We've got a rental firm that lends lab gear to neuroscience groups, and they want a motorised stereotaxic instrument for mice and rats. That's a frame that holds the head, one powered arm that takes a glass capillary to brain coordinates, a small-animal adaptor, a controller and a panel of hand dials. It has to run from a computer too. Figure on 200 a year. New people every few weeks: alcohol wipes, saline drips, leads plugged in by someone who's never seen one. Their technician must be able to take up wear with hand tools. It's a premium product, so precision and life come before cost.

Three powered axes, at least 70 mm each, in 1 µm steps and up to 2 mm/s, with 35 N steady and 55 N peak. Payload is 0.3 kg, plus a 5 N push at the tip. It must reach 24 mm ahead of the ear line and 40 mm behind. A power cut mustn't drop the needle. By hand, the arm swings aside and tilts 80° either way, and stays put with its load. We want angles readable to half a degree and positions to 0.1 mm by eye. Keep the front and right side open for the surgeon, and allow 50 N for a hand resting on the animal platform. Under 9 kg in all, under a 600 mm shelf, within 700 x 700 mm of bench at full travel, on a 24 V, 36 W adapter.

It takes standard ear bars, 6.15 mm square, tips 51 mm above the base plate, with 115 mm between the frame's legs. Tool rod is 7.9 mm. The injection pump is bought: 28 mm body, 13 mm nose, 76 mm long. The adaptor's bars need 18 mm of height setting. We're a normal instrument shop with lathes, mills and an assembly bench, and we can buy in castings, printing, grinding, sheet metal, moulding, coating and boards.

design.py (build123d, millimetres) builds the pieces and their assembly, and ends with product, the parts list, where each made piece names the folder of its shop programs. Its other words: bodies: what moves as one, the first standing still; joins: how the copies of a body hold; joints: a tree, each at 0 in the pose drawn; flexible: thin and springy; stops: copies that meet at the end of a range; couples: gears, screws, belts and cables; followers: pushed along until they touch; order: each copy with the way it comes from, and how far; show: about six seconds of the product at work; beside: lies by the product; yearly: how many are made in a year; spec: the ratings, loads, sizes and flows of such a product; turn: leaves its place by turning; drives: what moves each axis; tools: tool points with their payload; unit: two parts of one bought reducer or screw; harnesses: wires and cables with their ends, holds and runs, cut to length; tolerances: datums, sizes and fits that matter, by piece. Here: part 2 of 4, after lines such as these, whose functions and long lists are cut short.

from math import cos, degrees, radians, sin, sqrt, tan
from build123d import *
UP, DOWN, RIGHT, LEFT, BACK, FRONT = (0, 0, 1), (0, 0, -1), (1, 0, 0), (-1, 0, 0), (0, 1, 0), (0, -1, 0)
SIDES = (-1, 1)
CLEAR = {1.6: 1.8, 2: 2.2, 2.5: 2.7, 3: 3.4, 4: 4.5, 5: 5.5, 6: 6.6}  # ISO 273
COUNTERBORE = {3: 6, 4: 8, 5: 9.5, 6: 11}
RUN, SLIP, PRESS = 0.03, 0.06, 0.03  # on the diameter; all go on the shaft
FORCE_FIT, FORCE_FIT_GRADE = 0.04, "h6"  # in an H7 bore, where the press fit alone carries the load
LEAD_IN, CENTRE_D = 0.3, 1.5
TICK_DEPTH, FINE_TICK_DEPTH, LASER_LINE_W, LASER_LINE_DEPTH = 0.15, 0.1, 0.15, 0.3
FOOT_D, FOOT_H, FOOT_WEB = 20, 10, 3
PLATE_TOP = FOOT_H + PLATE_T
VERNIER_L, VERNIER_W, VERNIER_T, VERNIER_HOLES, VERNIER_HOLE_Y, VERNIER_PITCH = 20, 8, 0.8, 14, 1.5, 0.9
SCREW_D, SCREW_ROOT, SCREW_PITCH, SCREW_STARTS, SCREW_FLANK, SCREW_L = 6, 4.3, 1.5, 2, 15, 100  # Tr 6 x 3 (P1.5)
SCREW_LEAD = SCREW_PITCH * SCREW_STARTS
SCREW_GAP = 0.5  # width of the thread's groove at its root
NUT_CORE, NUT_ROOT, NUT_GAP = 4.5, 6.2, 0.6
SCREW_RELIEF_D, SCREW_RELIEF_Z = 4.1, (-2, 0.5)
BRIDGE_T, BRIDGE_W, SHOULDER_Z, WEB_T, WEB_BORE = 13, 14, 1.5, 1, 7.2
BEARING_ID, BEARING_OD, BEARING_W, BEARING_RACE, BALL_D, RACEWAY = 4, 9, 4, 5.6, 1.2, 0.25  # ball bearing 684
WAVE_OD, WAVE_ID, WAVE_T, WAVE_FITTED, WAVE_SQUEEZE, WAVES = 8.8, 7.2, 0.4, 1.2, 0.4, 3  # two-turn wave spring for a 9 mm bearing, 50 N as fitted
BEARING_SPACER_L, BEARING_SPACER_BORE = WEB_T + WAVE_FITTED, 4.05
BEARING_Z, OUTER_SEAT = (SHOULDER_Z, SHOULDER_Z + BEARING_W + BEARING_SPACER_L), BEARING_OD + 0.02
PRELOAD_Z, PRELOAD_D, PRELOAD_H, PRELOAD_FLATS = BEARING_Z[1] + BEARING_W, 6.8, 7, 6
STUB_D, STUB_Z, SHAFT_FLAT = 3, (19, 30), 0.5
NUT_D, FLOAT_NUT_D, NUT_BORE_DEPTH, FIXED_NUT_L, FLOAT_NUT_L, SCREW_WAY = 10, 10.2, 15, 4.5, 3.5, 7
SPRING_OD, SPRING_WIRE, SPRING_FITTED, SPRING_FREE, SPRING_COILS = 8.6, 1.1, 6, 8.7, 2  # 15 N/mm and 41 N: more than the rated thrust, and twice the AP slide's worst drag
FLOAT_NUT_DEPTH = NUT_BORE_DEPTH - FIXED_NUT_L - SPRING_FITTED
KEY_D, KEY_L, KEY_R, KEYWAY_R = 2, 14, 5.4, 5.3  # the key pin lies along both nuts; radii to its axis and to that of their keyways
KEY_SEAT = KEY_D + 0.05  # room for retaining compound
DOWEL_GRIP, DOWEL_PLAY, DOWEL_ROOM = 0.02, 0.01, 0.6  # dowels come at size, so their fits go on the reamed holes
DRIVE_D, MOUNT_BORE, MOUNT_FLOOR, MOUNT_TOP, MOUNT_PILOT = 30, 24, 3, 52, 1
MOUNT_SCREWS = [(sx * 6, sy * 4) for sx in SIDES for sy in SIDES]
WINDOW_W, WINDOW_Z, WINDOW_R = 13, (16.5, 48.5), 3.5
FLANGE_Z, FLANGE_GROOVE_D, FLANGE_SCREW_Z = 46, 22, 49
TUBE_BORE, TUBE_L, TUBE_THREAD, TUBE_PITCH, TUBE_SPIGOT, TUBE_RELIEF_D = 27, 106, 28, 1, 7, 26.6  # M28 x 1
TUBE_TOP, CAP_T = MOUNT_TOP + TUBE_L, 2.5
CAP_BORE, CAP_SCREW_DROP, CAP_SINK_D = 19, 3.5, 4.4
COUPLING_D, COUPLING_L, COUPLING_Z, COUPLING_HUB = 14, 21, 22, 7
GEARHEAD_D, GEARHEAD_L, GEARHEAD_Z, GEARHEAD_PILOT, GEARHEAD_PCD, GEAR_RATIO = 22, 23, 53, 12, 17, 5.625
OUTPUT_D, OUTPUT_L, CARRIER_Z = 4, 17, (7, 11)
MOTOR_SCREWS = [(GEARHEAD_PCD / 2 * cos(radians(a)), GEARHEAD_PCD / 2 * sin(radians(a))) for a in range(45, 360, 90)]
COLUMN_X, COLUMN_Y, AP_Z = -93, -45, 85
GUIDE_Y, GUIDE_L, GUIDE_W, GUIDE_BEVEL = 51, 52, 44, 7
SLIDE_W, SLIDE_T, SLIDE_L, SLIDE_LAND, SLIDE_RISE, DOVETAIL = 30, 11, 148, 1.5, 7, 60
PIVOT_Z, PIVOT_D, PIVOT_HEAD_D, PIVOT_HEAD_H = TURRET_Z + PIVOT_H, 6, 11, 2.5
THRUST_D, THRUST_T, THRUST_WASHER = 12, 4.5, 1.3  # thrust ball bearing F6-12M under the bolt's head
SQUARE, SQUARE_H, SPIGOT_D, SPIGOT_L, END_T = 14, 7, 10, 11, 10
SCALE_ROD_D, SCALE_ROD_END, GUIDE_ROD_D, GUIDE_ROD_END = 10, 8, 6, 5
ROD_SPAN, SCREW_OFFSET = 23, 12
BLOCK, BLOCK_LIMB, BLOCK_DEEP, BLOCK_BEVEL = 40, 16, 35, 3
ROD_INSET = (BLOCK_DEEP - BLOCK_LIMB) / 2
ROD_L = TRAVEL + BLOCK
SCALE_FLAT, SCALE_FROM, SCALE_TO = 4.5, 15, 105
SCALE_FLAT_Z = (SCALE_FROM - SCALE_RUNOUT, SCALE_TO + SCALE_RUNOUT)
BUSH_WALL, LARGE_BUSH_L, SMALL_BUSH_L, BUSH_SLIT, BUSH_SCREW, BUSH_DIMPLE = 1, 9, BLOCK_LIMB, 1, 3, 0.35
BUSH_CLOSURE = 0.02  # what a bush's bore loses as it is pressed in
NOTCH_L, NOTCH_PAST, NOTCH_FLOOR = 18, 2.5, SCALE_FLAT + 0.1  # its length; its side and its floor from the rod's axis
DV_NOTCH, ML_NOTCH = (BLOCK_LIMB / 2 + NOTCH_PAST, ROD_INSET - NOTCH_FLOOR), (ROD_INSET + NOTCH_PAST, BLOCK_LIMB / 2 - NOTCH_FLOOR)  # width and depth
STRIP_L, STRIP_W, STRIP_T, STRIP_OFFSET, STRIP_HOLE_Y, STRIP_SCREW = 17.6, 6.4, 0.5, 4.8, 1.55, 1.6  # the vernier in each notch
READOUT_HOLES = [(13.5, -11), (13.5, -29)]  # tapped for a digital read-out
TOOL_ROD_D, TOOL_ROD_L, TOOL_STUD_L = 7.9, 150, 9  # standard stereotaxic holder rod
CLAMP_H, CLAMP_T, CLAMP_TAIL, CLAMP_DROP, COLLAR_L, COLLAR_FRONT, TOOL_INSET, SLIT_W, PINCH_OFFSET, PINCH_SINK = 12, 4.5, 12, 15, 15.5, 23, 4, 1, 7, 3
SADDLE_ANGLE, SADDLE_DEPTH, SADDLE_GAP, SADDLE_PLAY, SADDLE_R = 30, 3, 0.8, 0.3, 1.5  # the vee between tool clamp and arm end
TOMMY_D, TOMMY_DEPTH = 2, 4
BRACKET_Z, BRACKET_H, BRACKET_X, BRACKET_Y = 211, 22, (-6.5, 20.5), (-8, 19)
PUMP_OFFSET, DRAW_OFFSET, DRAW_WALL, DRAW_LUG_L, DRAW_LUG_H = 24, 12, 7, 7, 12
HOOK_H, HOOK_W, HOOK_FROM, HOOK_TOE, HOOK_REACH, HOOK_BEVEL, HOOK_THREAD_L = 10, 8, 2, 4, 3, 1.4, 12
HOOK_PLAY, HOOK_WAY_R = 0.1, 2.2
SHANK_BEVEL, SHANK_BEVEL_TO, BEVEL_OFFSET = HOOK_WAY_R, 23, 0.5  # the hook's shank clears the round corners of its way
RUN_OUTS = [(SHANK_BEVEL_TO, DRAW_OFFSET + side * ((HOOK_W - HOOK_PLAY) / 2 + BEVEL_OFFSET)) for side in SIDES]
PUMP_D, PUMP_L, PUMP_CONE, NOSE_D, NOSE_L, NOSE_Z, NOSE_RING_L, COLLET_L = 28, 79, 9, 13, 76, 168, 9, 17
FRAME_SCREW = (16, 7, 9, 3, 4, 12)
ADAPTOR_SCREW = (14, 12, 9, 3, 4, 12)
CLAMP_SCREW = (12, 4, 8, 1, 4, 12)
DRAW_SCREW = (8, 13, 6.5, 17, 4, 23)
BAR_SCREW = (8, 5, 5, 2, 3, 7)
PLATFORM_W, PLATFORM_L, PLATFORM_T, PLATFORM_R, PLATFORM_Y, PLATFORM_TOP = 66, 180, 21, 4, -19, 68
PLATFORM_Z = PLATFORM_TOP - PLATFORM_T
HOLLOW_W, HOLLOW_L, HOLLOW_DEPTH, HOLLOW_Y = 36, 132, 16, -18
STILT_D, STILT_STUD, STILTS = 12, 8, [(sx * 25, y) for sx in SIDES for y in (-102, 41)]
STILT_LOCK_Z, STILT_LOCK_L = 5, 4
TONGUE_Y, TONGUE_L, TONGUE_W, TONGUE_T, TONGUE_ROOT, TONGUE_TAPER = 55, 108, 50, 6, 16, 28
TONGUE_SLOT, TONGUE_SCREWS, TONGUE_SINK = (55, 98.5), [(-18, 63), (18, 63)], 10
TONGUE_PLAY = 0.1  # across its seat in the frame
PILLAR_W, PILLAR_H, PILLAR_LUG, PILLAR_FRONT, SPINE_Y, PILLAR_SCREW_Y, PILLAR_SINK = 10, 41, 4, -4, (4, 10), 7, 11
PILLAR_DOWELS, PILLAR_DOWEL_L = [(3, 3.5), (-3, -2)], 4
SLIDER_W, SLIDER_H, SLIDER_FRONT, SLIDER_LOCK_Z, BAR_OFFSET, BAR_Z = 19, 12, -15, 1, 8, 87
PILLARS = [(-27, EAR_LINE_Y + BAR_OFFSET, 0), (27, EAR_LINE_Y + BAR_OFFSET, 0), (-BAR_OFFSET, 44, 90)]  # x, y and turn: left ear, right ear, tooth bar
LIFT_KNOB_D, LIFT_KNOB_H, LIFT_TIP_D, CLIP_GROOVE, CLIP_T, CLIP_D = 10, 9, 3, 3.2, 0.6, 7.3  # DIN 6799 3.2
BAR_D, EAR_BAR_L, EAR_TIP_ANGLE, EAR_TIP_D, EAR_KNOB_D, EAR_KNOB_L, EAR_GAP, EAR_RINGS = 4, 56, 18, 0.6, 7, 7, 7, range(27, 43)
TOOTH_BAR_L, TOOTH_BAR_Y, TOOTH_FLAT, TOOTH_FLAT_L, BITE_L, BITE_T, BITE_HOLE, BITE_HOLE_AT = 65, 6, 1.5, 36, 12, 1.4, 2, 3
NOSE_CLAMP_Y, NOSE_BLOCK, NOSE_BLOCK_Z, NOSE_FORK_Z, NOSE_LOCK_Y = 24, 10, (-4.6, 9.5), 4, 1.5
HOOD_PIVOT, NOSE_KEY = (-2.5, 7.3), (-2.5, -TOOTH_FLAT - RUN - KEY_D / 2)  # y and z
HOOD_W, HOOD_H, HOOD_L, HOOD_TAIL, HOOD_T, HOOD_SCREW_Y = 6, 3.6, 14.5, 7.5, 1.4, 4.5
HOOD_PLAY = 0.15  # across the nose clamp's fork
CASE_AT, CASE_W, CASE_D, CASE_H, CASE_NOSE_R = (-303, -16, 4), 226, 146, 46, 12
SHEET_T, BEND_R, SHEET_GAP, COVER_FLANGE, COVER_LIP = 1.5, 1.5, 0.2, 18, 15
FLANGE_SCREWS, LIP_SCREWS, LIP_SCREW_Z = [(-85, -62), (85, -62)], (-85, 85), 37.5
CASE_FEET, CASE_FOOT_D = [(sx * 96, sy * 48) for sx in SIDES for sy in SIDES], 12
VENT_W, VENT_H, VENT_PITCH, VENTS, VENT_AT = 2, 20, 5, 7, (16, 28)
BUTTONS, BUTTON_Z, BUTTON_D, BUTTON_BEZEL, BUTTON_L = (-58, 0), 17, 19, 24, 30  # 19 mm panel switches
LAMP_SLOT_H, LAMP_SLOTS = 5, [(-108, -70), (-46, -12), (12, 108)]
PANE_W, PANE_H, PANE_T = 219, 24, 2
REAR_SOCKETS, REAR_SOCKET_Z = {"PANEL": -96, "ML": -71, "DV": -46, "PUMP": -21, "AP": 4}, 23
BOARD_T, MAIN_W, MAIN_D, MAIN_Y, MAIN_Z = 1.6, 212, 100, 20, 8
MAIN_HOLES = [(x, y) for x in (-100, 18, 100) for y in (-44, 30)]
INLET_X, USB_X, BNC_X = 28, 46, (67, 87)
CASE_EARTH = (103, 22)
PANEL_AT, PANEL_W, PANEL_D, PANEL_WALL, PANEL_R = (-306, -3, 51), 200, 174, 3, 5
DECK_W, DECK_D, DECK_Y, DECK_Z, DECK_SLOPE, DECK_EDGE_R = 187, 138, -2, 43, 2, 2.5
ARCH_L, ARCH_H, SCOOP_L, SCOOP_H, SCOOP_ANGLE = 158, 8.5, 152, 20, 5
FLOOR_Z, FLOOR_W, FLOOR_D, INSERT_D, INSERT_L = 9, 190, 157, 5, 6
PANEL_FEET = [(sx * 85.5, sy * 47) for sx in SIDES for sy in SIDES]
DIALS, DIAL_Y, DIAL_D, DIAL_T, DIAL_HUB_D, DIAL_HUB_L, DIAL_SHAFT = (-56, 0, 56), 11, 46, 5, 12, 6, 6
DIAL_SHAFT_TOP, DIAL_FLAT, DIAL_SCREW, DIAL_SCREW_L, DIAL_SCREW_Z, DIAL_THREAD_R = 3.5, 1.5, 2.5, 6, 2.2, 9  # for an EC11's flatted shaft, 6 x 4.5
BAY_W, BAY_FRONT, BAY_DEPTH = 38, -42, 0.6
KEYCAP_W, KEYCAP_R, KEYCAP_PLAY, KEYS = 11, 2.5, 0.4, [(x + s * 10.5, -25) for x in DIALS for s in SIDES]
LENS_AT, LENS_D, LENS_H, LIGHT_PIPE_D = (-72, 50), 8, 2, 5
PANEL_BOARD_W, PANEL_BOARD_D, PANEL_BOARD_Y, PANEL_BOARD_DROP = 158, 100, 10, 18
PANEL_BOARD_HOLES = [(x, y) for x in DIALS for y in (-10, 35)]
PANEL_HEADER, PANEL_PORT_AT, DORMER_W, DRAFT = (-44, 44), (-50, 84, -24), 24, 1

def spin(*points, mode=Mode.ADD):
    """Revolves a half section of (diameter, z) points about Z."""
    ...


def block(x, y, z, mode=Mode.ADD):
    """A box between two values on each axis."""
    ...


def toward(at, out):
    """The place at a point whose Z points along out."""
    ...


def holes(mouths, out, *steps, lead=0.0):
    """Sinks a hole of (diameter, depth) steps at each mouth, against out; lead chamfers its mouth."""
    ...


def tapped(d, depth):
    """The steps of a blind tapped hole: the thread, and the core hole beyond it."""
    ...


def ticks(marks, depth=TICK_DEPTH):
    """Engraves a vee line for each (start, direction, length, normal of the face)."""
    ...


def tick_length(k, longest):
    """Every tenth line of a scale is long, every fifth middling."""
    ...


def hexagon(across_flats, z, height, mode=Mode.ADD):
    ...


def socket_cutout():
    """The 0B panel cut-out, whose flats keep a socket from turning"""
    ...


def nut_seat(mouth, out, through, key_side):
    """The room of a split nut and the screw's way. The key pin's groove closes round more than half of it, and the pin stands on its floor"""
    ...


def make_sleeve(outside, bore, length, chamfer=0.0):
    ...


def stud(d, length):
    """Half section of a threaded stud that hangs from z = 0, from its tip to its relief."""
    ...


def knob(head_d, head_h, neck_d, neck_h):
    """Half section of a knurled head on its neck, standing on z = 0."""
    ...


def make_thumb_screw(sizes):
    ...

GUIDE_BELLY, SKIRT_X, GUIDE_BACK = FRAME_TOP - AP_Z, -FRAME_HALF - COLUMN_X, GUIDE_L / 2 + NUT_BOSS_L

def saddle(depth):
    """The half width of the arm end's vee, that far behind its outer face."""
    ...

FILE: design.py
def rod(d, end_d):
    """A ground rod with a shouldered end at each side; z = 0 is the first shoulder."""
    d, end_d, end_l = d - RUN, end_d - RUN, END_T - 0.2
    spin((0, -end_l), (end_d - 1, -end_l), (end_d, 0.5 - end_l), (end_d, 0), (d, 0), (d, ROD_L), (end_d, ROD_L), (end_d, ROD_L + end_l - 0.5), (end_d - 1, ROD_L + end_l), (0, ROD_L + end_l))


ROD_TICKS = [((-2, -SCALE_FLAT, z), RIGHT, tick_length(z - SCALE_FROM, 4), FRONT) for z in range(SCALE_FROM, SCALE_TO + 1)]


def make_scale_rod():
    with BuildPart() as scale_rod:
        rod(SCALE_ROD_D, SCALE_ROD_END)
        block((-SCALE_ROD_D, SCALE_ROD_D), (-SCALE_ROD_D, -SCALE_FLAT), SCALE_FLAT_Z, Mode.SUBTRACT)
        ticks(ROD_TICKS)
    return scale_rod.part


def make_guide_rod():
    with BuildPart() as guide_rod:
        rod(GUIDE_ROD_D, GUIDE_ROD_END)
    return guide_rod.part


STRIP_SEATS = [Plane((BLOCK_LIMB / 2 - STRIP_OFFSET, DV_NOTCH[1], -BLOCK / 2), UP, FRONT).location, Pos(BLOCK / 2, BLOCK_DEEP - ROD_INSET + STRIP_OFFSET, -ML_NOTCH[1])]
STRIP_HOLES = [seat * Pos(s * VERNIER_HOLES / 2, STRIP_HOLE_Y) for seat in STRIP_SEATS for s in SIDES]
BUSHES = [(SCALE_ROD_D, 0, LARGE_BUSH_L / 2), (SCALE_ROD_D, 0, BLOCK - LARGE_BUSH_L / 2), (GUIDE_ROD_D, ROD_SPAN, SMALL_BUSH_L / 2)]  # of one axis: the rod, and the middle across and along


def make_cross_block():
    """Origin at its top left front corner. The DV rods run through the front half, the ML rods through the rear one."""
    mid, front, rear = BLOCK_LIMB / 2, ROD_INSET, BLOCK_DEEP - ROD_INSET
    with BuildPart() as cross:
        with BuildSketch(Plane.XZ):
            Polygon((0, 0), (0, -BLOCK), (BLOCK_LIMB, -BLOCK), (BLOCK_LIMB, -BLOCK_LIMB), (BLOCK, -BLOCK_LIMB), (BLOCK, 0), align=None)
        extrude(amount=-BLOCK_DEEP)
        chamfer([cross.edges().sort_by_distance(middle)[0] for middle in ((BLOCK, 0, -mid), (BLOCK / 2, BLOCK_DEEP, 0))], BLOCK_BEVEL)
        holes([(mid, front, 0)], UP, (SCALE_ROD_D + 2 * BUSH_WALL, BLOCK), lead=LEAD_IN)
        holes([(mid + ROD_SPAN, front, 0)], UP, (GUIDE_ROD_D + 2 * BUSH_WALL, BLOCK_LIMB), lead=LEAD_IN)
        nut_seat((mid + SCREW_OFFSET, front, 0), UP, BLOCK_LIMB, FRONT)
        holes([(0, rear, -mid)], LEFT, (SCALE_ROD_D + 2 * BUSH_WALL, BLOCK), lead=LEAD_IN)
        holes([(0, rear, -mid - ROD_SPAN)], LEFT, (GUIDE_ROD_D + 2 * BUSH_WALL, BLOCK_LIMB), lead=LEAD_IN)
        nut_seat((0, rear, -mid - SCREW_OFFSET), LEFT, BLOCK_LIMB, BACK)
        holes([(mid + across, 0, -along) for _, across, along in BUSHES], FRONT, (BUSH_SCREW, ROD_INSET))
        holes([(along, BLOCK_DEEP, -mid - across) for _, across, along in BUSHES], BACK, (BUSH_SCREW, ROD_INSET))
        for face, (width, depth) in ((Plane((0, 0, -BLOCK / 2), RIGHT, FRONT), DV_NOTCH), (Plane((BLOCK / 2, BLOCK_DEEP, 0), BACK, UP), ML_NOTCH)):
            with BuildSketch(face):  # a notch that bares the scale
                RectangleRounded(2 * width, NOTCH_L, 2.5)
            extrude(amount=-depth, mode=Mode.SUBTRACT)
        for hole in STRIP_HOLES:
            holes([hole.position], Plane(hole).z_dir, *tapped(STRIP_SCREW, 3.1))
        holes([(x, 0, z) for x, z in READOUT_HOLES], FRONT, *tapped(2, 3))
    return cross.part


def make_split_bush(rod_d, length):
    """Slit along one side. A set screw in its dimple closes it until the oiled rod runs without play and drags 1 N, and takes up wear."""
    outside = rod_d + 2 * BUSH_WALL + PRESS
    with BuildPart() as bush:
        add(make_sleeve(outside, rod_d + BUSH_CLOSURE, length, LEAD_IN))
        block((0, outside), (-BUSH_SLIT / 2, BUSH_SLIT / 2), (0, length), Mode.SUBTRACT)
        holes([(0, outside / 2, length / 2)], BACK, (BUSH_SCREW, BUSH_DIMPLE))
    return bush.part


def make_large_bush():
    return make_split_bush(SCALE_ROD_D, LARGE_BUSH_L)


def make_small_bush():
    return make_split_bush(GUIDE_ROD_D, SMALL_BUSH_L)


# Screw drive

THREAD_START = -SCREW_L - SCREW_LEAD - 0.2  # middle of the first groove, on +X


def screw_spindle():
    spin((0, -SCREW_L), (SCREW_RELIEF_D, -SCREW_L), (SCREW_D, (SCREW_D - SCREW_RELIEF_D) / 2 - SCREW_L), (SCREW_D, SCREW_RELIEF_Z[0]), (0, SCREW_RELIEF_Z[0]))


def screw_journal():
    spin((0, SCREW_RELIEF_Z[0]), (SCREW_RELIEF_D, SCREW_RELIEF_Z[0]), (SCREW_RELIEF_D, SCREW_RELIEF_Z[1]), (BEARING_RACE, SCREW_RELIEF_Z[1]), (BEARING_RACE, SHOULDER_Z),
         (BEARING_ID, SHOULDER_Z), (BEARING_ID, STUB_Z[0] - 0.5), (STUB_D - RUN, STUB_Z[0]), (STUB_D - RUN, STUB_Z[1] - LEAD_IN), (STUB_D - RUN - 2 * LEAD_IN, STUB_Z[1]), (0, STUB_Z[1]))


def make_screw_blank():
    with BuildPart() as blank:
        screw_spindle()
        screw_journal()
    return blank.part


def thread_groove(root_d, open_d, gap):
    """One turn of the thread's groove, from its root to past the crests."""
    wide = gap / 2 + abs(open_d - root_d) / 2 * tan(radians(SCREW_FLANK))
    with BuildPart() as groove:
        with BuildLine() as turn:
            Helix(SCREW_LEAD, SCREW_LEAD, SCREW_D / 2)
        with BuildSketch(Plane.XZ):
            Polygon((root_d / 2, -gap / 2), (open_d / 2, -wide), (open_d / 2, wide), (root_d / 2, gap / 2), align=None)
        sweep(path=turn.line, is_frenet=True)
    return groove.part


def make_lead_screw():  # chased with spring passes, as the shop neither rolls nor grinds a two-start thread
    groove = thread_groove(SCREW_ROOT, SCREW_D + 0.4, SCREW_GAP)
    with BuildPart() as screw:
        screw_spindle()
        with Locations(*[(0, 0, THREAD_START + k * SCREW_PITCH) for k in range(round((SCREW_RELIEF_Z[0] - THREAD_START) / SCREW_PITCH) + 1)]):
            add(groove, mode=Mode.SUBTRACT)
        screw_journal()
        block((-STUB_D, STUB_D), (-STUB_D, SHAFT_FLAT - STUB_D / 2), (COUPLING_Z, STUB_Z[1]), Mode.SUBTRACT)
    return screw.part


def nut_phase(depth):
    """The height of the first groove on +X, in a nut whose inner end lies that deep in its seat."""
    return round((THREAD_START + COLUMN_Y + SLIDE_L - GUIDE_Y - GUIDE_BACK + depth) % SCREW_PITCH, 2)


FIXED_PHASE, FLOAT_PHASE = nut_phase(NUT_BORE_DEPTH), nut_phase(FLOAT_NUT_DEPTH)


def make_lead_nut(outside, length, phase):
    """The keyway is timed to the thread, so that the key pin sets the gap between the two nuts, and with it the spring's force."""
    groove = thread_groove(NUT_ROOT, NUT_CORE - 0.4, NUT_GAP)
    with BuildPart() as nut:
        add(make_sleeve(outside, NUT_CORE, length, LEAD_IN))
        holes([(KEYWAY_R, 0, length)], UP, (KEY_D, length))
        with Locations(*[(0, 0, phase + k * SCREW_PITCH) for k in range(-3, round(length / SCREW_PITCH) + 1)]):
            add(groove, mode=Mode.SUBTRACT)
    return nut.part


def make_fixed_nut():
    return make_lead_nut(NUT_D + FORCE_FIT, FIXED_NUT_L, FIXED_PHASE)


def make_sliding_nut():
    """It is run onto the screw and pushed in until it lies 1 under the mouth; there the screw's tip picks up the fixed nut."""
    return make_lead_nut(FLOAT_NUT_D - 0.1, FLOAT_NUT_L, FLOAT_PHASE)


def make_nut_spring():
    return make_sleeve(SPRING_OD, SPRING_OD - 2 * SPRING_WIRE, SPRING_FITTED)


def make_bearing_spacer():
    return make_sleeve(BEARING_RACE, BEARING_SPACER_BORE, BEARING_SPACER_L)


def make_preload_nut():
    """Tightened to 0.3 N m, it clamps both inner rings and their spacer on the screw's shoulder; the balls feel only the wave spring."""
    with BuildPart() as nut:
        spin((BEARING_ID, 0), (BEARING_RACE, 0), (BEARING_RACE, 0.6), (PRELOAD_D, 1.2), (PRELOAD_D, PRELOAD_H), (BEARING_ID, PRELOAD_H))
        for s in SIDES:
            block((-PRELOAD_D, PRELOAD_D), (s * PRELOAD_FLATS / 2, s * PRELOAD_D), (PRELOAD_H - 3, PRELOAD_H), Mode.SUBTRACT)
    return nut.part


def make_motor_mount():
    """In the drive's frame. Its pilot centres it in the outer bearing's seat."""
    pilot, tip, floor = OUTER_SEAT - SLIP, BRIDGE_T - MOUNT_PILOT, BRIDGE_T + MOUNT_FLOOR
    with BuildPart() as mount:
        spin((WEB_BORE, tip), (pilot - 2 * LEAD_IN, tip), (pilot, tip + LEAD_IN), (pilot, BRIDGE_T), (DRIVE_D - 1, BRIDGE_T), (DRIVE_D, BRIDGE_T + 0.5),
             (DRIVE_D, MOUNT_TOP - 0.3), (DRIVE_D - 0.6, MOUNT_TOP), (MOUNT_BORE + 1, MOUNT_TOP), (MOUNT_BORE, MOUNT_TOP - 0.5), (MOUNT_BORE, floor), (WEB_BORE, floor))
        with BuildSketch(Plane.XZ):
            with Locations((0, sum(WINDOW_Z) / 2)):
                RectangleRounded(WINDOW_W, WINDOW_Z[1] - WINDOW_Z[0], WINDOW_R)
        extrude(amount=DRIVE_D, both=True, mode=Mode.SUBTRACT)
        holes([(x, y, BRIDGE_T) for x, y in MOUNT_SCREWS], DOWN, (CLEAR[2.5], MOUNT_FLOOR))
        holes([(DRIVE_D / 2, 0, FLANGE_SCREW_Z)], RIGHT, (3, DRIVE_D))
    return mount.part


def make_motor_flange():
    """In the drive's frame. The gearhead is screwed to it, and the tube onto it."""
    spigot, top, cup = MOUNT_BORE - SLIP, MOUNT_TOP + TUBE_SPIGOT, GEARHEAD_D + 0.5
    with BuildPart() as flange:
        spin((GEARHEAD_PILOT, FLANGE_Z), (spigot - 2 * LEAD_IN, FLANGE_Z), (spigot, FLANGE_Z + LEAD_IN), (spigot, FLANGE_SCREW_Z - 1.6), (FLANGE_GROOVE_D, FLANGE_SCREW_Z - 1.6),
             (FLANGE_GROOVE_D, FLANGE_SCREW_Z + 1.6), (spigot, FLANGE_SCREW_Z + 1.6), (spigot, MOUNT_TOP), (TUBE_RELIEF_D, MOUNT_TOP), (TUBE_RELIEF_D, MOUNT_TOP + 0.5),
             (TUBE_THREAD, MOUNT_TOP + 1.2), (TUBE_THREAD, top - 0.7), (TUBE_RELIEF_D, top), (cup, top), (cup, GEARHEAD_Z), (GEARHEAD_PILOT + 2 * LEAD_IN, GEARHEAD_Z), (GEARHEAD_PILOT, GEARHEAD_Z - LEAD_IN))
        holes([(x, y, FLANGE_Z) for x, y in MOTOR_SCREWS], DOWN, (CLEAR[2], GEARHEAD_Z - FLANGE_Z))
    return flange.part


def make_motor_tube():
    with BuildPart() as tube:
        add(make_sleeve(DRIVE_D, TUBE_BORE, TUBE_L, 0.2))
        holes([(0, 0, 0)], DOWN, (TUBE_THREAD, TUBE_SPIGOT + 2))
        holes([(0, DRIVE_D / 2, TUBE_L - CAP_SCREW_DROP)], BACK, (CLEAR[2], 3), lead=(CAP_SINK_D - CLEAR[2]) / 2)
    return tube.part


def make_drive_cap():
    """Origin on the tube's end. It is pushed in straight, so that the socket's wires aren't twisted."""
    spigot = TUBE_BORE - 0.2
    with BuildPart() as cap:
        spin((CAP_BORE, -TUBE_SPIGOT), (spigot - 1, -TUBE_SPIGOT), (spigot, 0.5 - TUBE_SPIGOT), (spigot, 0),
             (DRIVE_D, 0), (DRIVE_D, CAP_T - 0.5), (DRIVE_D - 1, CAP_T), (0, CAP_T), (0, 0), (CAP_BORE, 0))
        extrude(socket_cutout(), amount=CAP_T, mode=Mode.SUBTRACT)
        holes([(0, TUBE_BORE / 2, -CAP_SCREW_DROP)], BACK, (2, 6))
    return cap.part


# Tool clamp and pump holder


def make_tool_clamp():
    """Origin where its screw enters the arm's end. The screw draws its vee onto that block's, which squares the rod without play; 0.25 N m on the screw hold 3 N m."""
    back, rod_y, pinch_x = -BRIDGE_W / 2 - SADDLE_PLAY, -BLOCK_LIMB, -TOOL_INSET - PINCH_OFFSET
    lip, floor = -SADDLE_DEPTH - SADDLE_PLAY / tan(radians(SADDLE_ANGLE)), saddle(-SADDLE_GAP)
    with BuildPart() as clamp:
        with BuildSketch() as outline:
            Polygon((lip, CLAMP_TAIL), (lip, -back), (SADDLE_GAP, floor), (SADDLE_GAP, -floor), (lip, back),
                    (-COLLAR_L, back), (-COLLAR_L, -COLLAR_FRONT), (CLAMP_T, -COLLAR_FRONT), (CLAMP_T, CLAMP_TAIL), align=None)
            fillet(outline.vertices().group_by(Axis.X)[-2], SADDLE_R)
            fillet(outline.vertices().group_by(Axis.Y)[0].sort_by(Axis.X)[-1], 8)
        extrude(amount=CLAMP_H / 2, both=True)
        holes([(-TOOL_INSET, rod_y, CLAMP_H / 2)], UP, (TOOL_ROD_D, CLAMP_H), lead=LEAD_IN)
        block((-COLLAR_L, -TOOL_INSET), (rod_y - SLIT_W / 2, rod_y + SLIT_W / 2), (-CLAMP_H, CLAMP_H), Mode.SUBTRACT)
        holes([(pinch_x, -COLLAR_FRONT, 0)], FRONT, (COUNTERBORE[3], PINCH_SINK), (CLEAR[3], COLLAR_FRONT + rod_y), (3, COLLAR_FRONT + back))
        holes([(CLAMP_T, 0, 0)], RIGHT, (CLEAR[4], CLAMP_T))
    return clamp.part


def make_tool_rod():
    d = TOOL_ROD_D - 0.02
    with BuildPart() as tool_rod:
        spin(*stud(5, TOOL_STUD_L), (d, 0), (d, TOOL_ROD_L - 0.8), (d - 1.6, TOOL_ROD_L), (0, TOOL_ROD_L))
    return tool_rod.part


VEE_ROOT = PUMP_OFFSET - NOSE_D / 2 * sqrt(2)


def make_pump_bracket():
    """Origin on the tool rod's axis, half way up."""
    top, vee = BRACKET_H / 2, BRACKET_X[1] - VEE_ROOT
    with BuildPart() as bracket:
        block(BRACKET_X, BRACKET_Y, (-top, top))
        fillet(bracket.edges().filter_by(Axis.Z), 1)
        with BuildSketch():
            Polygon((VEE_ROOT, 0), (BRACKET_X[1], -vee), (BRACKET_X[1], vee), align=None)
        extrude(amount=top, both=True, mode=Mode.SUBTRACT)
        with BuildSketch(Plane.YZ.offset(BRACKET_X[0] + DRAW_WALL)):  # the hook's way, closed all round: its walls take the toe's moment, and the screw only pulls
            with Locations((DRAW_OFFSET, 0)):
                RectangleRounded(HOOK_W, HOOK_H, HOOK_WAY_R)
        extrude(amount=PUMP_OFFSET, mode=Mode.SUBTRACT)
        with BuildSketch(Plane.YZ.offset(BRACKET_X[0])):  # the lug that the draw screw bears on
            with Locations((DRAW_OFFSET, 0)):
                RectangleRounded(HOOK_W, DRAW_LUG_H, 2)
        extrude(amount=-DRAW_LUG_L)
        holes([(BRACKET_X[0] - DRAW_LUG_L, DRAW_OFFSET, 0)], LEFT, (CLEAR[4], DRAW_LUG_L + DRAW_WALL + 1))
        holes([(0, 0, top)], UP, *tapped(5, TOOL_STUD_L + 1.5))
    return bracket.part


def make_pump_hook():
    """In the bracket's frame. The draw screw pulls its toe against the pump's nose."""
    toe, near, far = PUMP_OFFSET + NOSE_D / 2, DRAW_OFFSET - (HOOK_W - HOOK_PLAY) / 2, DRAW_OFFSET + (HOOK_W - HOOK_PLAY) / 2
    with BuildPart() as hook:
        with BuildSketch() as outline:
            Polygon((HOOK_FROM, far), (HOOK_FROM, near), (toe, near), (toe, -HOOK_REACH), (toe + HOOK_TOE, -HOOK_REACH), (toe + HOOK_TOE, far), align=None)
            fillet(outline.vertices().filter_by(lambda v: v.X > PUMP_OFFSET and v.Y > 0), 3.5)
        extrude(amount=(HOOK_H - HOOK_PLAY) / 2, both=True)
        chamfer(hook.faces().filter_by(Axis.Z).edges(), HOOK_BEVEL)
        with BuildSketch(Plane.XY.offset((HOOK_H - HOOK_PLAY) / 2)):  # the shank's deeper chamfers run out before the toe
            for x, y in RUN_OUTS:
                SlotCenterPoint((HOOK_FROM, y), (x, y), 2 * (SHANK_BEVEL + BEVEL_OFFSET))
        bevels = extrude(amount=-SHANK_BEVEL - BEVEL_OFFSET / 2, taper=45, mode=Mode.SUBTRACT)
        mirror(bevels, Plane.XY, mode=Mode.SUBTRACT)
        holes([(HOOK_FROM, DRAW_OFFSET, 0)], LEFT, *tapped(4, HOOK_THREAD_L))
    return hook.part


def make_frame_screw():
    return make_thumb_screw(FRAME_SCREW)


def make_adaptor_screw():
    return make_thumb_screw(ADAPTOR_SCREW)


TOMMY_AT = (0, -CLAMP_SCREW[0] / 2, CLAMP_SCREW[3] + CLAMP_SCREW[1] / 2)


def make_clamp_screw():
    with BuildPart() as screw:
        add(make_thumb_screw(CLAMP_SCREW))
        holes([TOMMY_AT], FRONT, (TOMMY_D, TOMMY_DEPTH))
    return screw.part


def make_draw_screw():
    return make_thumb_screw(DRAW_SCREW)


def make_bar_screw():
    return make_thumb_screw(BAR_SCREW)


# Mouse adaptor

PILLAR_SPOTS = [Pos(x, y) * Rot(0, 0, turn) for x, y, turn in PILLARS]

def make_platform():
    """Origin over the middle of the base plate's outline, on its underside."""
    with BuildPart() as platform:
        with BuildSketch():
            with Locations((0, PLATFORM_Y)):
                RectangleRounded(PLATFORM_W, PLATFORM_L, PLATFORM_R)
        extrude(amount=PLATFORM_T)
        chamfer(platform.edges().group_by(Axis.Z)[-1], 0.8)
        with BuildSketch():
            with Locations((0, PLATFORM_Y + HOLLOW_Y)):
                RectangleRounded(HOLLOW_W, HOLLOW_L, 7)
        extrude(amount=HOLLOW_DEPTH, mode=Mode.SUBTRACT)
        holes([(x, y, 0) for x, y in STILTS], DOWN, *tapped(5, STILT_STUD + 1.5))
        holes([(STILTS[0][0], PLATFORM_Y - PLATFORM_L / 2, STILT_LOCK_Z)], FRONT, (3, STILTS[0][1] - PLATFORM_Y + PLATFORM_L / 2))  # locks the leg that is set so that all four stand
        holes([(x, y, 0) for x, y in TONGUE_SCREWS], DOWN, (COUNTERBORE[4], TONGUE_SINK), (CLEAR[4], PLATFORM_T))
        holes([(spot * Pos(0, PILLAR_SCREW_Y)).position for spot in PILLAR_SPOTS], DOWN, (COUNTERBORE[3], PILLAR_SINK), (CLEAR[3], PLATFORM_T))
        holes([(spot * Pos(x, y, PLATFORM_T)).position for spot in PILLAR_SPOTS for x, y in PILLAR_DOWELS], UP, (KEY_D, PILLAR_DOWEL_L / 2 + DOWEL_ROOM))
    return platform.part


def make_platform_leg():
    """Origin on its shoulder, the stud toward -Z."""
    height = PLATFORM_Z - PLATE_TOP
    with BuildPart() as leg:
        spin(*stud(5, STILT_STUD), (STILT_D, 0), (STILT_D, height - 0.6), (STILT_D - 1.2, height), (0, height))
    return leg.part


def make_tongue():
    """Origin in the middle of its front edge."""
    root, side = PLATFORM_W / 2 - 1, (TONGUE_W - TONGUE_PLAY) / 2
    with BuildPart() as tongue:
        with BuildSketch() as outline:
            half = [(root, 0), (root, TONGUE_ROOT), (side, TONGUE_ROOT + TONGUE_TAPER), (side, TONGUE_L)]
            Polygon(*half, *[(-x, y) for x, y in reversed(half)], align=None)
            fillet(outline.vertices(), 3)
            with Locations((0, sum(TONGUE_SLOT) / 2)):
                SlotCenterToCenter(TONGUE_SLOT[1] - TONGUE_SLOT[0], CLEAR[4], rotation=90, mode=Mode.SUBTRACT)
        extrude(amount=TONGUE_T)
        holes([(x, y - TONGUE_Y, TONGUE_T) for x, y in TONGUE_SCREWS], UP, (4, TONGUE_T))
    return tongue.part


PILLAR_HALF = (PILLAR_W - SLIP) / 2
PILLAR_TICKS = [((PILLAR_HALF, SPINE_Y[1], PILLAR_LUG + k), LEFT, tick_length(k, 4), BACK) for k in range(21)]


def make_pillar():
    """Origin under the lift screw's axis."""
    with BuildPart() as pillar:
        block((-PILLAR_HALF, PILLAR_HALF), (PILLAR_FRONT, SPINE_Y[1]), (0, PILLAR_H))
        block((-PILLAR_W, PILLAR_W), (PILLAR_FRONT, SPINE_Y[0]), (PILLAR_LUG, PILLAR_H - PILLAR_LUG), Mode.SUBTRACT)
        holes([(0, 0, PILLAR_H)], UP, (4.1, PILLAR_LUG))
        holes([(0, 0, 0)], DOWN, (LIFT_TIP_D, PILLAR_LUG))
        holes([(0, PILLAR_SCREW_Y, 0)], DOWN, *tapped(3, 7))
        holes([(x, y, 0) for x, y in PILLAR_DOWELS], DOWN, (KEY_D + DOWEL_PLAY, PILLAR_DOWEL_L / 2 + DOWEL_ROOM))
        ticks(PILLAR_TICKS)
    return pillar.part


def make_slider():
    """Origin on the lift screw's axis, level with the bar. A thumb screw through either cheek clamps the pillar's spine against the other."""
    with BuildPart() as slider:
        block((-SLIDER_W / 2, SLIDER_W / 2), (SLIDER_FRONT, SPINE_Y[1]), (-SLIDER_H / 2, SLIDER_H / 2))
        chamfer(slider.edges().filter_by(Axis.Z).group_by(Axis.Y)[0], 2)
        block((-PILLAR_W / 2, PILLAR_W / 2), (SPINE_Y[0] - 0.1, SPINE_Y[1]), (-SLIDER_H, SLIDER_H), Mode.SUBTRACT)
        holes([(0, 0, SLIDER_H / 2)], UP, (4, SLIDER_H))
        holes([(SLIDER_W / 2, -BAR_OFFSET, 0)], RIGHT, (BAR_D, SLIDER_W))
        holes([(0, SLIDER_FRONT, 0)], FRONT, (3, -SLIDER_FRONT - BAR_OFFSET))
        holes([(SLIDER_W / 2, sum(SPINE_Y) / 2, SLIDER_LOCK_Z)], RIGHT, (3, SLIDER_W))
    return slider.part


CLIP_Z = PILLAR_H - PILLAR_LUG - 0.05 - CLIP_T


def make_lift_screw():
    """In the pillar's frame."""
    tip, top = LIFT_TIP_D - SLIP, PILLAR_H + LIFT_KNOB_H
    with BuildPart() as screw:
        spin((0, 0.5), (tip - 0.6, 0.5), (tip, 0.8), (tip, PILLAR_LUG + 0.2), (4, PILLAR_LUG + 0.7), (4, CLIP_Z - 0.05), (CLIP_GROOVE, CLIP_Z - 0.05), (CLIP_GROOVE, CLIP_Z + CLIP_T), (4, CLIP_Z + CLIP_T),
             (4, PILLAR_H), (LIFT_KNOB_D - 1, PILLAR_H), (LIFT_KNOB_D, PILLAR_H + 0.5), (LIFT_KNOB_D, top - 0.5), (LIFT_KNOB_D - 1, top), (0, top))
    return screw.part


def bar_knob(end):
    """Half section of the grip at a bar's outer end."""
    return [(d, z + end - EAR_KNOB_L) for d, z in knob(EAR_KNOB_D, EAR_KNOB_L, BAR_D - SLIP, 0)]


def make_ear_bar():
    """Origin at the tip."""
    d = BAR_D - SLIP
    cone = (d - EAR_TIP_D) / 2 / tan(radians(EAR_TIP_ANGLE / 2))
    rings = [p for z in EAR_RINGS for p in ((d, z - 0.2), (d - 2 * TICK_DEPTH, z - 0.2), (d - 2 * TICK_DEPTH, z + 0.2), (d, z + 0.2))]
    with BuildPart() as bar:
        spin((0, 0), (EAR_TIP_D, 0), (d, cone), *rings, *bar_knob(EAR_BAR_L))
    return bar.part


def make_tooth_bar():
    """Origin at the tip of the bite plate."""
    with BuildPart() as bar:
        spin((0, 0), (BAR_D - 1, 0), (BAR_D - SLIP, 0.5), *bar_knob(TOOTH_BAR_L))
        for s in SIDES:
            block((-BAR_D, BAR_D), (s * BITE_T / 2, s * BAR_D), (0, BITE_L), Mode.SUBTRACT)
        block((-BAR_D, BAR_D), (TOOTH_FLAT, BAR_D), (0, TOOTH_FLAT_L), Mode.SUBTRACT)  # for the nose clamp's key
        holes([(0, BITE_T / 2, BITE_HOLE_AT)], BACK, (BITE_HOLE, BITE_T))
    return bar.part


def make_nose_clamp():
    """Origin on the tooth bar's axis. A pin under the bar's flat keeps it upright, and its fork carries the hood."""
    half = NOSE_BLOCK / 2
    with BuildPart() as clamp:
        block((-half, half), (-half, half), NOSE_BLOCK_Z)
        fillet(clamp.edges().filter_by(Axis.X), 1)
        block((-HOOD_W / 2, HOOD_W / 2), (-half, half), (NOSE_FORK_Z, NOSE_BLOCK_Z[1]), Mode.SUBTRACT)
        holes([(0, half, 0)], BACK, (BAR_D, NOSE_BLOCK))
        holes([(half, *pin) for pin in (HOOD_PIVOT, NOSE_KEY)], RIGHT, (KEY_SEAT, NOSE_BLOCK))
        holes([(half, NOSE_LOCK_Y, 0)], RIGHT, (3, half))
    return clamp.part


def make_nose_hood():
    """Origin on its pin. The thumb screw in its tail stands on the fork's floor and presses the hood down on the snout."""
    half, side = HOOD_H / 2, (HOOD_W - HOOD_PLAY) / 2
    with BuildPart() as hood:
        with BuildSketch(Plane.YZ) as outline:
            Polygon((HOOD_TAIL, -half), (HOOD_TAIL, half), (-HOOD_H, half), (-HOOD_L, HOOD_T - half), (-HOOD_L, -half), align=None)
            fillet(outline.vertices().group_by(Axis.X)[0], 0.6)
        extrude(amount=side, both=True)
        holes([(side, 0, 0)], RIGHT, (KEY_D + RUN, HOOD_W))
        holes([(0, HOOD_SCREW_Y, half)], UP, (3, HOOD_H))
    return hood.part


# Controller

BEND_OUT = BEND_R + SHEET_T
COVER_HALF, COVER_FLANGE_HALF = CASE_W / 2 - SHEET_T - SHEET_GAP, CASE_W / 2 - BEND_OUT - 0.5
COVER_BACK, REAR_WALL_H, REAR_WALL_HALF = CASE_D / 2 - SHEET_T, CASE_H - 1, CASE_W / 2 - BEND_OUT - SHEET_T
CLINCH_HOLE = {3: 4.2, 4: 5.4}
BOARD_TOP = MAIN_Z + BOARD_T
REAR_HOLES = [(x, LIP_SCREW_Z, CLEAR[3]) for x in LIP_SCREWS] + [(*CASE_EARTH, CLINCH_HOLE[4])]
REAR_WINDOWS = [(INLET_X, 12, 13), (USB_X, 20, 16), *[(x, 16, 16) for x in BNC_X]]
FLOOR_HOLES = [(x, y + MAIN_Y, CLINCH_HOLE[3]) for x, y in MAIN_HOLES] + [(x, y, CLEAR[3]) for x, y in FLANGE_SCREWS]
VENT_YS = [VENT_AT[0] + (k - (VENTS - 1) / 2) * VENT_PITCH for k in range(VENTS)]


def cheek_outline():
    """A side of the tray above its bend, in y and z."""
    with BuildSketch() as cheek:
        Polygon((-CASE_D / 2, BEND_OUT), (CASE_D / 2 - BEND_OUT, BEND_OUT), (CASE_D / 2 - BEND_OUT, BEND_OUT + 1), (CASE_D / 2, BEND_OUT + 1), (CASE_D / 2, CASE_H), (-CASE_D / 2, CASE_H), align=None)
        front, rear = cheek.vertices().group_by(Axis.Y)[-1].sort_by(Axis.X)
        fillet(front, CASE_NOSE_R)
        fillet(cheek.vertices().sort_by_distance(rear)[0], BEND_OUT)
        with Locations(*[(y, VENT_AT[1]) for y in VENT_YS]):
            SlotOverall(VENT_H, VENT_W, rotation=90, mode=Mode.SUBTRACT)
    return cheek.sketch


def rear_wall_outline():
    """The tray's rear wall above its bend, in x and z"""
    with BuildSketch() as wall:
        half = [(REAR_WALL_HALF, BEND_OUT), (REAR_WALL_HALF, BEND_OUT + 1), (COVER_HALF, BEND_OUT + 1), (COVER_HALF, REAR_WALL_H)]
        Polygon(*half, *[(-x, z) for x, z in reversed(half)], align=None)
        for x, z, d in REAR_HOLES:
            with Locations((x, z)):
                Circle(d / 2, mode=Mode.SUBTRACT)
        with Locations(*[(x, REAR_SOCKET_Z) for x in REAR_SOCKETS.values()]):
            add(socket_cutout(), mode=Mode.SUBTRACT)
        for x, width, height in REAR_WINDOWS:
            with Locations((x, BOARD_TOP - 1 + height / 2)):
                RectangleRounded(width, height, 1, mode=Mode.SUBTRACT)
    return wall.sketch


def make_case_tray():
    flat_x, flat_y = CASE_W / 2 - BEND_OUT, CASE_D / 2 - BEND_OUT
    with BuildPart() as tray:
        block((-flat_x, flat_x), (-CASE_D / 2, flat_y), (0, SHEET_T))
        for s in SIDES:
            with BuildSketch(Plane.YZ.offset(s * flat_x)):
                with Locations((-BEND_OUT / 2, SHEET_T / 2)):
                    Rectangle(CASE_D - BEND_OUT, SHEET_T)
            revolve(axis=Axis((s * flat_x, 0, BEND_OUT), (0, -s, 0)), revolution_arc=90)
            extrude(Plane.YZ.offset(s * CASE_W / 2) * cheek_outline(), amount=SHEET_T, dir=(-s, 0, 0))
        with BuildSketch(Plane.XZ.offset(-flat_y)):
            Rectangle(2 * REAR_WALL_HALF, SHEET_T, align=(Align.CENTER, Align.MIN))
        revolve(axis=Axis((0, flat_y, BEND_OUT), RIGHT), revolution_arc=90)
        extrude(Plane.XZ.offset(-CASE_D / 2) * rear_wall_outline(), amount=SHEET_T, dir=FRONT)
        for x, y, d in FLOOR_HOLES:
            holes([(x, y, SHEET_T)], UP, (d, SHEET_T))
    return tray.part


def front_openings():
    """The buttons' holes and the lamp's slots, in x and z."""
    with BuildSketch() as openings:
        with Locations(*[(x, BUTTON_Z) for x in BUTTONS]):
            Circle(BUTTON_D / 2 + 0.1)
        for left, right in LAMP_SLOTS:
            with Locations(((left + right) / 2, BUTTON_Z)):
                RectangleRounded(right - left, LAMP_SLOT_H, 1)
    return openings.sketch


def make_case_cover():
    """In the tray's frame: a return flange, the front, the top and a lip behind."""
    front, lip = -CASE_D / 2, CASE_H - COVER_LIP
    with BuildPart() as cover:
        with BuildSketch(Plane.YZ) as section:
            outer = [(front, SHEET_T), (front, CASE_H), (COVER_BACK, CASE_H)]
            inner = [(front + SHEET_T, 2 * SHEET_T), (front + SHEET_T, CASE_H - SHEET_T), (COVER_BACK - SHEET_T, CASE_H - SHEET_T)]
            Polygon((front + COVER_FLANGE, 2 * SHEET_T), *inner, (COVER_BACK - SHEET_T, lip), (COVER_BACK, lip), *reversed(outer), (front + COVER_FLANGE, SHEET_T), align=None)
            for out, inside, r in zip(outer, inner, (BEND_OUT, CASE_NOSE_R, BEND_OUT)):
                fillet(section.vertices().sort_by_distance((*out, 0))[0], r)
                fillet(section.vertices().sort_by_distance((*inside, 0))[0], r - SHEET_T)
        extrude(amount=COVER_HALF, both=True)
        for s in SIDES:  # clears the tray's bends
            block((s * COVER_FLANGE_HALF, s * CASE_W), (front, front + COVER_FLANGE), (0, SHEET_T + BEND_OUT + 0.5), Mode.SUBTRACT)
        extrude(Plane.XZ.offset(-front) * front_openings(), amount=SHEET_T, dir=BACK, mode=Mode.SUBTRACT)
        holes([(x, y, 2 * SHEET_T) for x, y in FLANGE_SCREWS], UP, (CLINCH_HOLE[3], SHEET_T))
        holes([(x, COVER_BACK, LIP_SCREW_Z) for x in LIP_SCREWS], BACK, (CLINCH_HOLE[3], SHEET_T))
    return cover.part


def make_lamp_pane():
    with BuildPart() as pane:
        with BuildSketch():
            RectangleRounded(PANE_W, PANE_H, 2)
            with Locations(*[(x, 0) for x in BUTTONS]):
                Circle(BUTTON_D / 2 + 0.1, mode=Mode.SUBTRACT)
        extrude(amount=PANE_T)
    return pane.part


def bare_board(width, depth, screws):
    with BuildSketch() as outline:
        RectangleRounded(width, depth, 2)
        with Locations(*screws):
            Circle(1.6, mode=Mode.SUBTRACT)
    extrude(outline.sketch, amount=BOARD_T)


def make_main_board():
    with BuildPart() as board:
        bare_board(MAIN_W, MAIN_D, MAIN_HOLES)
    return board.part


# Dial panel

DECK = Pos(0, DECK_Y, DECK_Z) * Rot(DECK_SLOPE, 0, 0)
DECK_NORMAL = Plane(DECK).z_dir
FLOOR_SEATS = [(x, y, FLOOR_Z + SHEET_T) for x, y in PANEL_FEET]
PANEL_PORT = DECK * Pos(PANEL_PORT_AT) * Rot(DRAFT - 90, 0, 0)


def on_deck(x, y, z=0.0):
    return (DECK * Pos(x, y, z)).position


def dormer(inset, mode):
    """The bulge in the rear wall that gives the socket an upright seat"""
    x, y, z = PANEL_PORT_AT
    top = DORMER_W / 2 - inset
    with BuildSketch(Plane(DECK).offset(z + top)) as plan:
        with Locations((x, y - inset - top * tan(radians(DRAFT)))):
            Rectangle(2 * top, 14, align=(Align.CENTER, Align.MAX))
    extrude(plan.sketch, amount=-top - 17, taper=-DRAFT, mode=mode)


def make_panel_skin():
    with BuildPart() as skin:
        with BuildSketch():
            RectangleRounded(PANEL_W, PANEL_D, PANEL_R)
        with BuildSketch(Plane(DECK)):
            RectangleRounded(DECK_W, DECK_D, PANEL_R)
        loft(ruled=True)
        fillet(skin.faces().sort_by(Axis.Z)[-1].edges(), DECK_EDGE_R)
        dormer(0, Mode.ADD)
        radius = SCOOP_L**2 / (8 * SCOOP_H) + SCOOP_H / 2
        for s in SIDES:  # a shallow scoop follows the arch in each side
            side = Plane((s * PANEL_W / 2, 0, 0), (0, -s, 0), (-s * DECK_Z, 0, (DECK_W - PANEL_W) / 2))
            with Locations(side.location * Pos(0, SCOOP_H - radius, -SCOOP_H * tan(radians(SCOOP_ANGLE)))):
                Cone(radius + SCOOP_H, 0, (radius + SCOOP_H) * tan(radians(SCOOP_ANGLE)), align=(Align.CENTER, Align.CENTER, Align.MIN), mode=Mode.SUBTRACT)
        with BuildSketch(Plane(DECK)):  # a sunk bay for each dial and its two keys
            with Locations(*[(x, DIAL_Y) for x in DIALS]):
                Circle(DIAL_D / 2 + 1)
                RectangleRounded(BAY_W, DIAL_Y - BAY_FRONT, 3, align=(Align.CENTER, Align.MAX))
        extrude(amount=-BAY_DEPTH, mode=Mode.SUBTRACT)
    return skin.part


def make_panel_moulding():
    """Origin in the middle of its lower rim. It leaves its mould square to the deck."""
    with BuildPart() as shell:
        add(make_panel_skin())
        with BuildSketch():
            RectangleRounded(PANEL_W - 2 * PANEL_WALL, PANEL_D - 2.2 * PANEL_WALL, PANEL_R - 2)
        with BuildSketch(Plane(DECK).offset(-PANEL_WALL)):
            RectangleRounded(DECK_W - 1.7 * PANEL_WALL, DECK_D - 1.4 * PANEL_WALL, PANEL_R - 2)
        loft(ruled=True, mode=Mode.SUBTRACT)
        dormer(PANEL_WALL, Mode.SUBTRACT)
        with BuildSketch(Plane.YZ):  # the arch in each side
            with BuildLine():
                arch = ThreePointArc((-ARCH_L / 2, 0), (0, ARCH_H), (ARCH_L / 2, 0))
                Line(arch @ 1, arch @ 0)
            make_face()
        extrude(amount=PANEL_W, both=True, mode=Mode.SUBTRACT)
        for seat in FLOOR_SEATS:  # cored bosses for floor and feet
            height = (on_deck(0, 0, -PANEL_WALL) - Vector(seat)).dot(DECK_NORMAL)
            with BuildPart(mode=Mode.PRIVATE) as boss:
                with Locations(toward(Vector(seat) - DECK_NORMAL, DECK_NORMAL)):
                    Cone(4.5, 4.9, height + 2, align=(Align.CENTER, Align.CENTER, Align.MIN))
                    Cone(2.25, 1.9, height + 2, align=(Align.CENTER, Align.CENTER, Align.MIN), mode=Mode.SUBTRACT)
                split(bisect_by=Plane.XY.offset(seat[2]))
            add(boss.part)
        with BuildPart(mode=Mode.PRIVATE) as post:  # bosses for the board
            high = PANEL_BOARD_DROP - PANEL_WALL
            spin((2.45, 0), (6.2, 0), (6.5, high + 1), (0, high + 1), (0, high), (2.15, high))
        with Locations(*[DECK * Pos(x, y, -PANEL_BOARD_DROP) for x, y in PANEL_BOARD_HOLES]):
            add(post.part)
        holes([on_deck(x, DIAL_Y) for x in DIALS], DECK_NORMAL, (DIAL_HUB_D + 1, PANEL_WALL))
        holes([on_deck(*LENS_AT)], DECK_NORMAL, (LIGHT_PIPE_D, PANEL_WALL))
        with BuildSketch(Plane(DECK)):
            with Locations(*KEYS):
                RectangleRounded(KEYCAP_W + 2 * KEYCAP_PLAY, KEYCAP_W + 2 * KEYCAP_PLAY, KEYCAP_R + KEYCAP_PLAY)
        extrude(amount=-PANEL_WALL, mode=Mode.SUBTRACT)
    return shell.part


def make_panel_shell():
    with BuildPart() as shell:
        add(make_panel_moulding())
        holes(FLOOR_SEATS, DOWN, (INSERT_D, INSERT_L + 1))
        extrude(PANEL_PORT * socket_cutout(), amount=PANEL_WALL + 1, both=True, mode=Mode.SUBTRACT)
    return shell.part


def make_panel_floor():
    with BuildPart() as floor:
        with BuildSketch():
            RectangleRounded(FLOOR_W, FLOOR_D, 4)
            with Locations(*PANEL_FEET):
                Circle(CLEAR[4] / 2, mode=Mode.SUBTRACT)
        extrude(amount=SHEET_T)
    return floor.part


def make_panel_board():
    with BuildPart() as board:
        bare_board(PANEL_BOARD_W, PANEL_BOARD_D, [(x, y - PANEL_BOARD_Y) for x, y in PANEL_BOARD_HOLES])
        holes([(x, DIAL_Y - PANEL_BOARD_Y + s * 5.6, BOARD_T) for x in DIALS for s in SIDES], UP, (2.8, BOARD_T))  # for an EC11's lugs
    return board.part


def make_dial():
    with BuildPart() as dial:
        spin((0, -DIAL_HUB_L), (DIAL_HUB_D - 1, -DIAL_HUB_L), (DIAL_HUB_D, 0.5 - DIAL_HUB_L), (DIAL_HUB_D, 0), (DIAL_D, 0), (DIAL_D, DIAL_T - 0.8), (DIAL_D - 1.6, DIAL_T), (0, DIAL_T))
        holes([(0, 0, -DIAL_HUB_L)], DOWN, (DIAL_SHAFT, DIAL_HUB_L + DIAL_SHAFT_TOP), lead=LEAD_IN)
        holes([(0, DIAL_D / 2, DIAL_SCREW_Z)], BACK, (CLEAR[DIAL_SCREW], DIAL_D / 2 - DIAL_THREAD_R), (DIAL_SCREW, DIAL_D / 2))
    return dial.part


# Bought parts


def shank(d, length):
    return [(0, -length), (0.76 * d, -length), (d, 0.12 * d - length), (d, 0)]


def make_cap_screw(d, length):  # ISO 4762
    head, key = {2: (3.8, 1.5), 2.5: (4.5, 2), 3: (5.5, 2.5), 4: (7, 3), 5: (8.5, 4), 6: (10, 5)}[d]
    with BuildPart() as screw:
        spin(*shank(d, length), (head, 0), (head, 0.9 * d), (head - 0.2 * d, d), (0, d))
        hexagon(key, d, -0.55 * d, Mode.SUBTRACT)
    return screw.part


def make_pan_screw(d, length):  # ISO 7045
    head, high = {1.6: (3.2, 1.3), 2: (4, 1.6), 2.9: (5.5, 2.4), 3: (5.6, 2.4), 4: (8, 3.1)}[d]
    with BuildPart() as screw:
        spin(*shank(d, length), (head, 0), (head, 0.45 * high), (0.85 * head, 0.8 * high), (0.6 * head, high), (0, high))
        with BuildSketch(Plane.XY.offset(high)):
            Rectangle(0.5 * head, 0.12 * head)
            Rectangle(0.12 * head, 0.5 * head)
        extrude(amount=-0.6 * high, mode=Mode.SUBTRACT)
    return screw.part


def make_set_screw(length, d=3):  # ISO 4026
    with BuildPart() as screw:
        spin(*shank(d, length), (0, 0))
        hexagon(d / 2, 0, -1.5, Mode.SUBTRACT)
    return screw.part


def make_tube_screw():  # ISO 7046 M2 x 5, origin on top of its head
    with BuildPart() as screw:
        spin(*shank(2, 5)[:3], (2, -1.2), (3.8, -0.3), (3.8, 0), (0, 0))
        with BuildSketch():
            Rectangle(1.9, 0.5)
            Rectangle(0.5, 1.9)
        extrude(amount=-0.9, mode=Mode.SUBTRACT)
    return screw.part


def make_dowel(d, length):  # ISO 2338
    return make_sleeve(d, 0, length, 0.1 * d)


def ball_track(play, mode):
    d, low, high = BEARING_RACE - 2 * (RACEWAY + play), (BEARING_W - BALL_D - play) / 2, (BEARING_W + BALL_D + play) / 2
    spin((d, low), (BEARING_OD, low), (BEARING_OD, high), (d, high), mode=mode)


def make_bearing_inner():
    with BuildPart() as ring:
        add(make_sleeve(BEARING_RACE, BEARING_ID, BEARING_W))
        ball_track(0.01, Mode.SUBTRACT)
    return ring.part


def make_bearing_outer():
    with BuildPart() as ring:
        add(make_sleeve(BEARING_OD, BEARING_RACE + 0.2, BEARING_W, LEAD_IN))
        ball_track(0, Mode.ADD)
    return ring.part


def make_wave_spring():
    """Origin on its seat."""
    rise, steps = (WAVE_FITTED + WAVE_SQUEEZE - WAVE_T) / 2, 12
    with BuildPart() as wave:
        for k in range(steps + 1):
            with BuildSketch(Plane.XZ.rotated((0, 0, 360 / WAVES * k / steps))):
                with Locations(((WAVE_OD + WAVE_ID) / 4, WAVE_FITTED / 2 + rise * cos(radians(360 * k / steps)))):
                    Rectangle((WAVE_OD - WAVE_ID) / 2, WAVE_T)
        loft(ruled=True)
    with BuildPart() as spring:
        with PolarLocations(0, WAVES):
            add(wave.part)
    return spring.part


def make_thrust_bearing():
    bore, cage, high = PIVOT_D + 0.05, THRUST_D - 0.6, THRUST_T - THRUST_WASHER
    with BuildPart() as bearing:
        spin((bore, 0), (THRUST_D, 0), (THRUST_D, THRUST_WASHER), (cage, THRUST_WASHER), (cage, high), (THRUST_D, high), (THRUST_D, THRUST_T), (bore, THRUST_T))
    return bearing.part


def make_nut(d, across_flats, height):
    with BuildPart() as nut:
        hexagon(across_flats, 0, height)
        holes([(0, 0, height)], UP, (d, height))
    return nut.part


def make_clinch_nut(d):
    body, high = {3: (6.3, 1.5), 4: (7.9, 2)}[d]
    with BuildPart() as nut:
        spin((d, -0.9), (CLINCH_HOLE[d], -0.9), (CLINCH_HOLE[d], 0), (body, 0), (body, high), (d, high))
    return nut.part


def make_insert():
    with BuildPart() as insert:
        spin((4, -INSERT_L), (INSERT_D, -INSERT_L), (INSERT_D, 0), (4, 0))
    return insert.part


def make_e_clip():  # DIN 6799
    with BuildPart() as clip:
        add(make_sleeve(CLIP_D, CLIP_GROOVE, CLIP_T))
        block((-1.35, 1.35), (0, CLIP_D), (0, CLIP_T), Mode.SUBTRACT)
    return clip.part


def make_rubber_foot():
    with BuildPart() as foot:
        spin((CLEAR[4], 0), (CLEAR[4], -FOOT_WEB), (9, -FOOT_WEB), (9, -FOOT_H), (FOOT_D - 4, -FOOT_H), (FOOT_D, 0))
    return foot.part


def make_case_foot():
    with BuildPart() as foot:
        spin((0, 0), (0, -CASE_AT[2]), (0.84 * CASE_FOOT_D, -CASE_AT[2]), (CASE_FOOT_D, 0))
    return foot.part


def make_coupling():
    """A bellows coupling with a set screw in each hub."""
    folds = [p for k in range(4) for z in [COUPLING_HUB + 2 * k] for p in ((COUPLING_D, z), (9, z), (9, z + 1), (COUPLING_D, z + 1))]
    with BuildPart() as coupling:
        spin((STUB_D, 0), (COUPLING_D, 0), *folds, (COUPLING_D, COUPLING_L), (OUTPUT_D, COUPLING_L), (OUTPUT_D, COUPLING_L - COUPLING_HUB), (8, COUPLING_L - COUPLING_HUB), (8, COUPLING_HUB), (STUB_D, COUPLING_HUB))
        holes([(0, -COUPLING_D / 2, z) for z in (COUPLING_HUB / 2, COUPLING_L - COUPLING_HUB / 2)], FRONT, (3, COUPLING_D / 2))
    return coupling.part


def make_gearhead_case():
    with BuildPart() as case:
        spin((OUTPUT_D + 0.05, -1.5), (GEARHEAD_PILOT - RUN, -1.5), (GEARHEAD_PILOT - RUN, 0), (GEARHEAD_D, 0), (GEARHEAD_D, GEARHEAD_L), (15, GEARHEAD_L), (15, GEARHEAD_L - 4),
             (18.5, GEARHEAD_L - 4), (18.5, CARRIER_Z[0]), (OUTPUT_D + 0.05, CARRIER_Z[0]))
        holes([(x, y, 0) for x, y in MOTOR_SCREWS], DOWN, (2, 4.5))
    return case.part


def make_gearhead_output():
    """The output shaft with its carrier and three planets."""
    low, high = CARRIER_Z[0] + 0.05, CARRIER_Z[1]
    with BuildPart() as output:
        spin((0, -OUTPUT_L), (OUTPUT_D - 0.01, -OUTPUT_L), (OUTPUT_D - 0.01, low), (17, low), (17, high), (0, high))
        with BuildSketch(Plane.XY.offset(high)):
            with PolarLocations(5.6, 3):
                Circle(3.55)
        extrude(amount=7.9)
        block((-OUTPUT_D, OUTPUT_D), (-OUTPUT_D, SHAFT_FLAT - OUTPUT_D / 2), (-OUTPUT_L, -OUTPUT_L + 9), Mode.SUBTRACT)
    return output.part
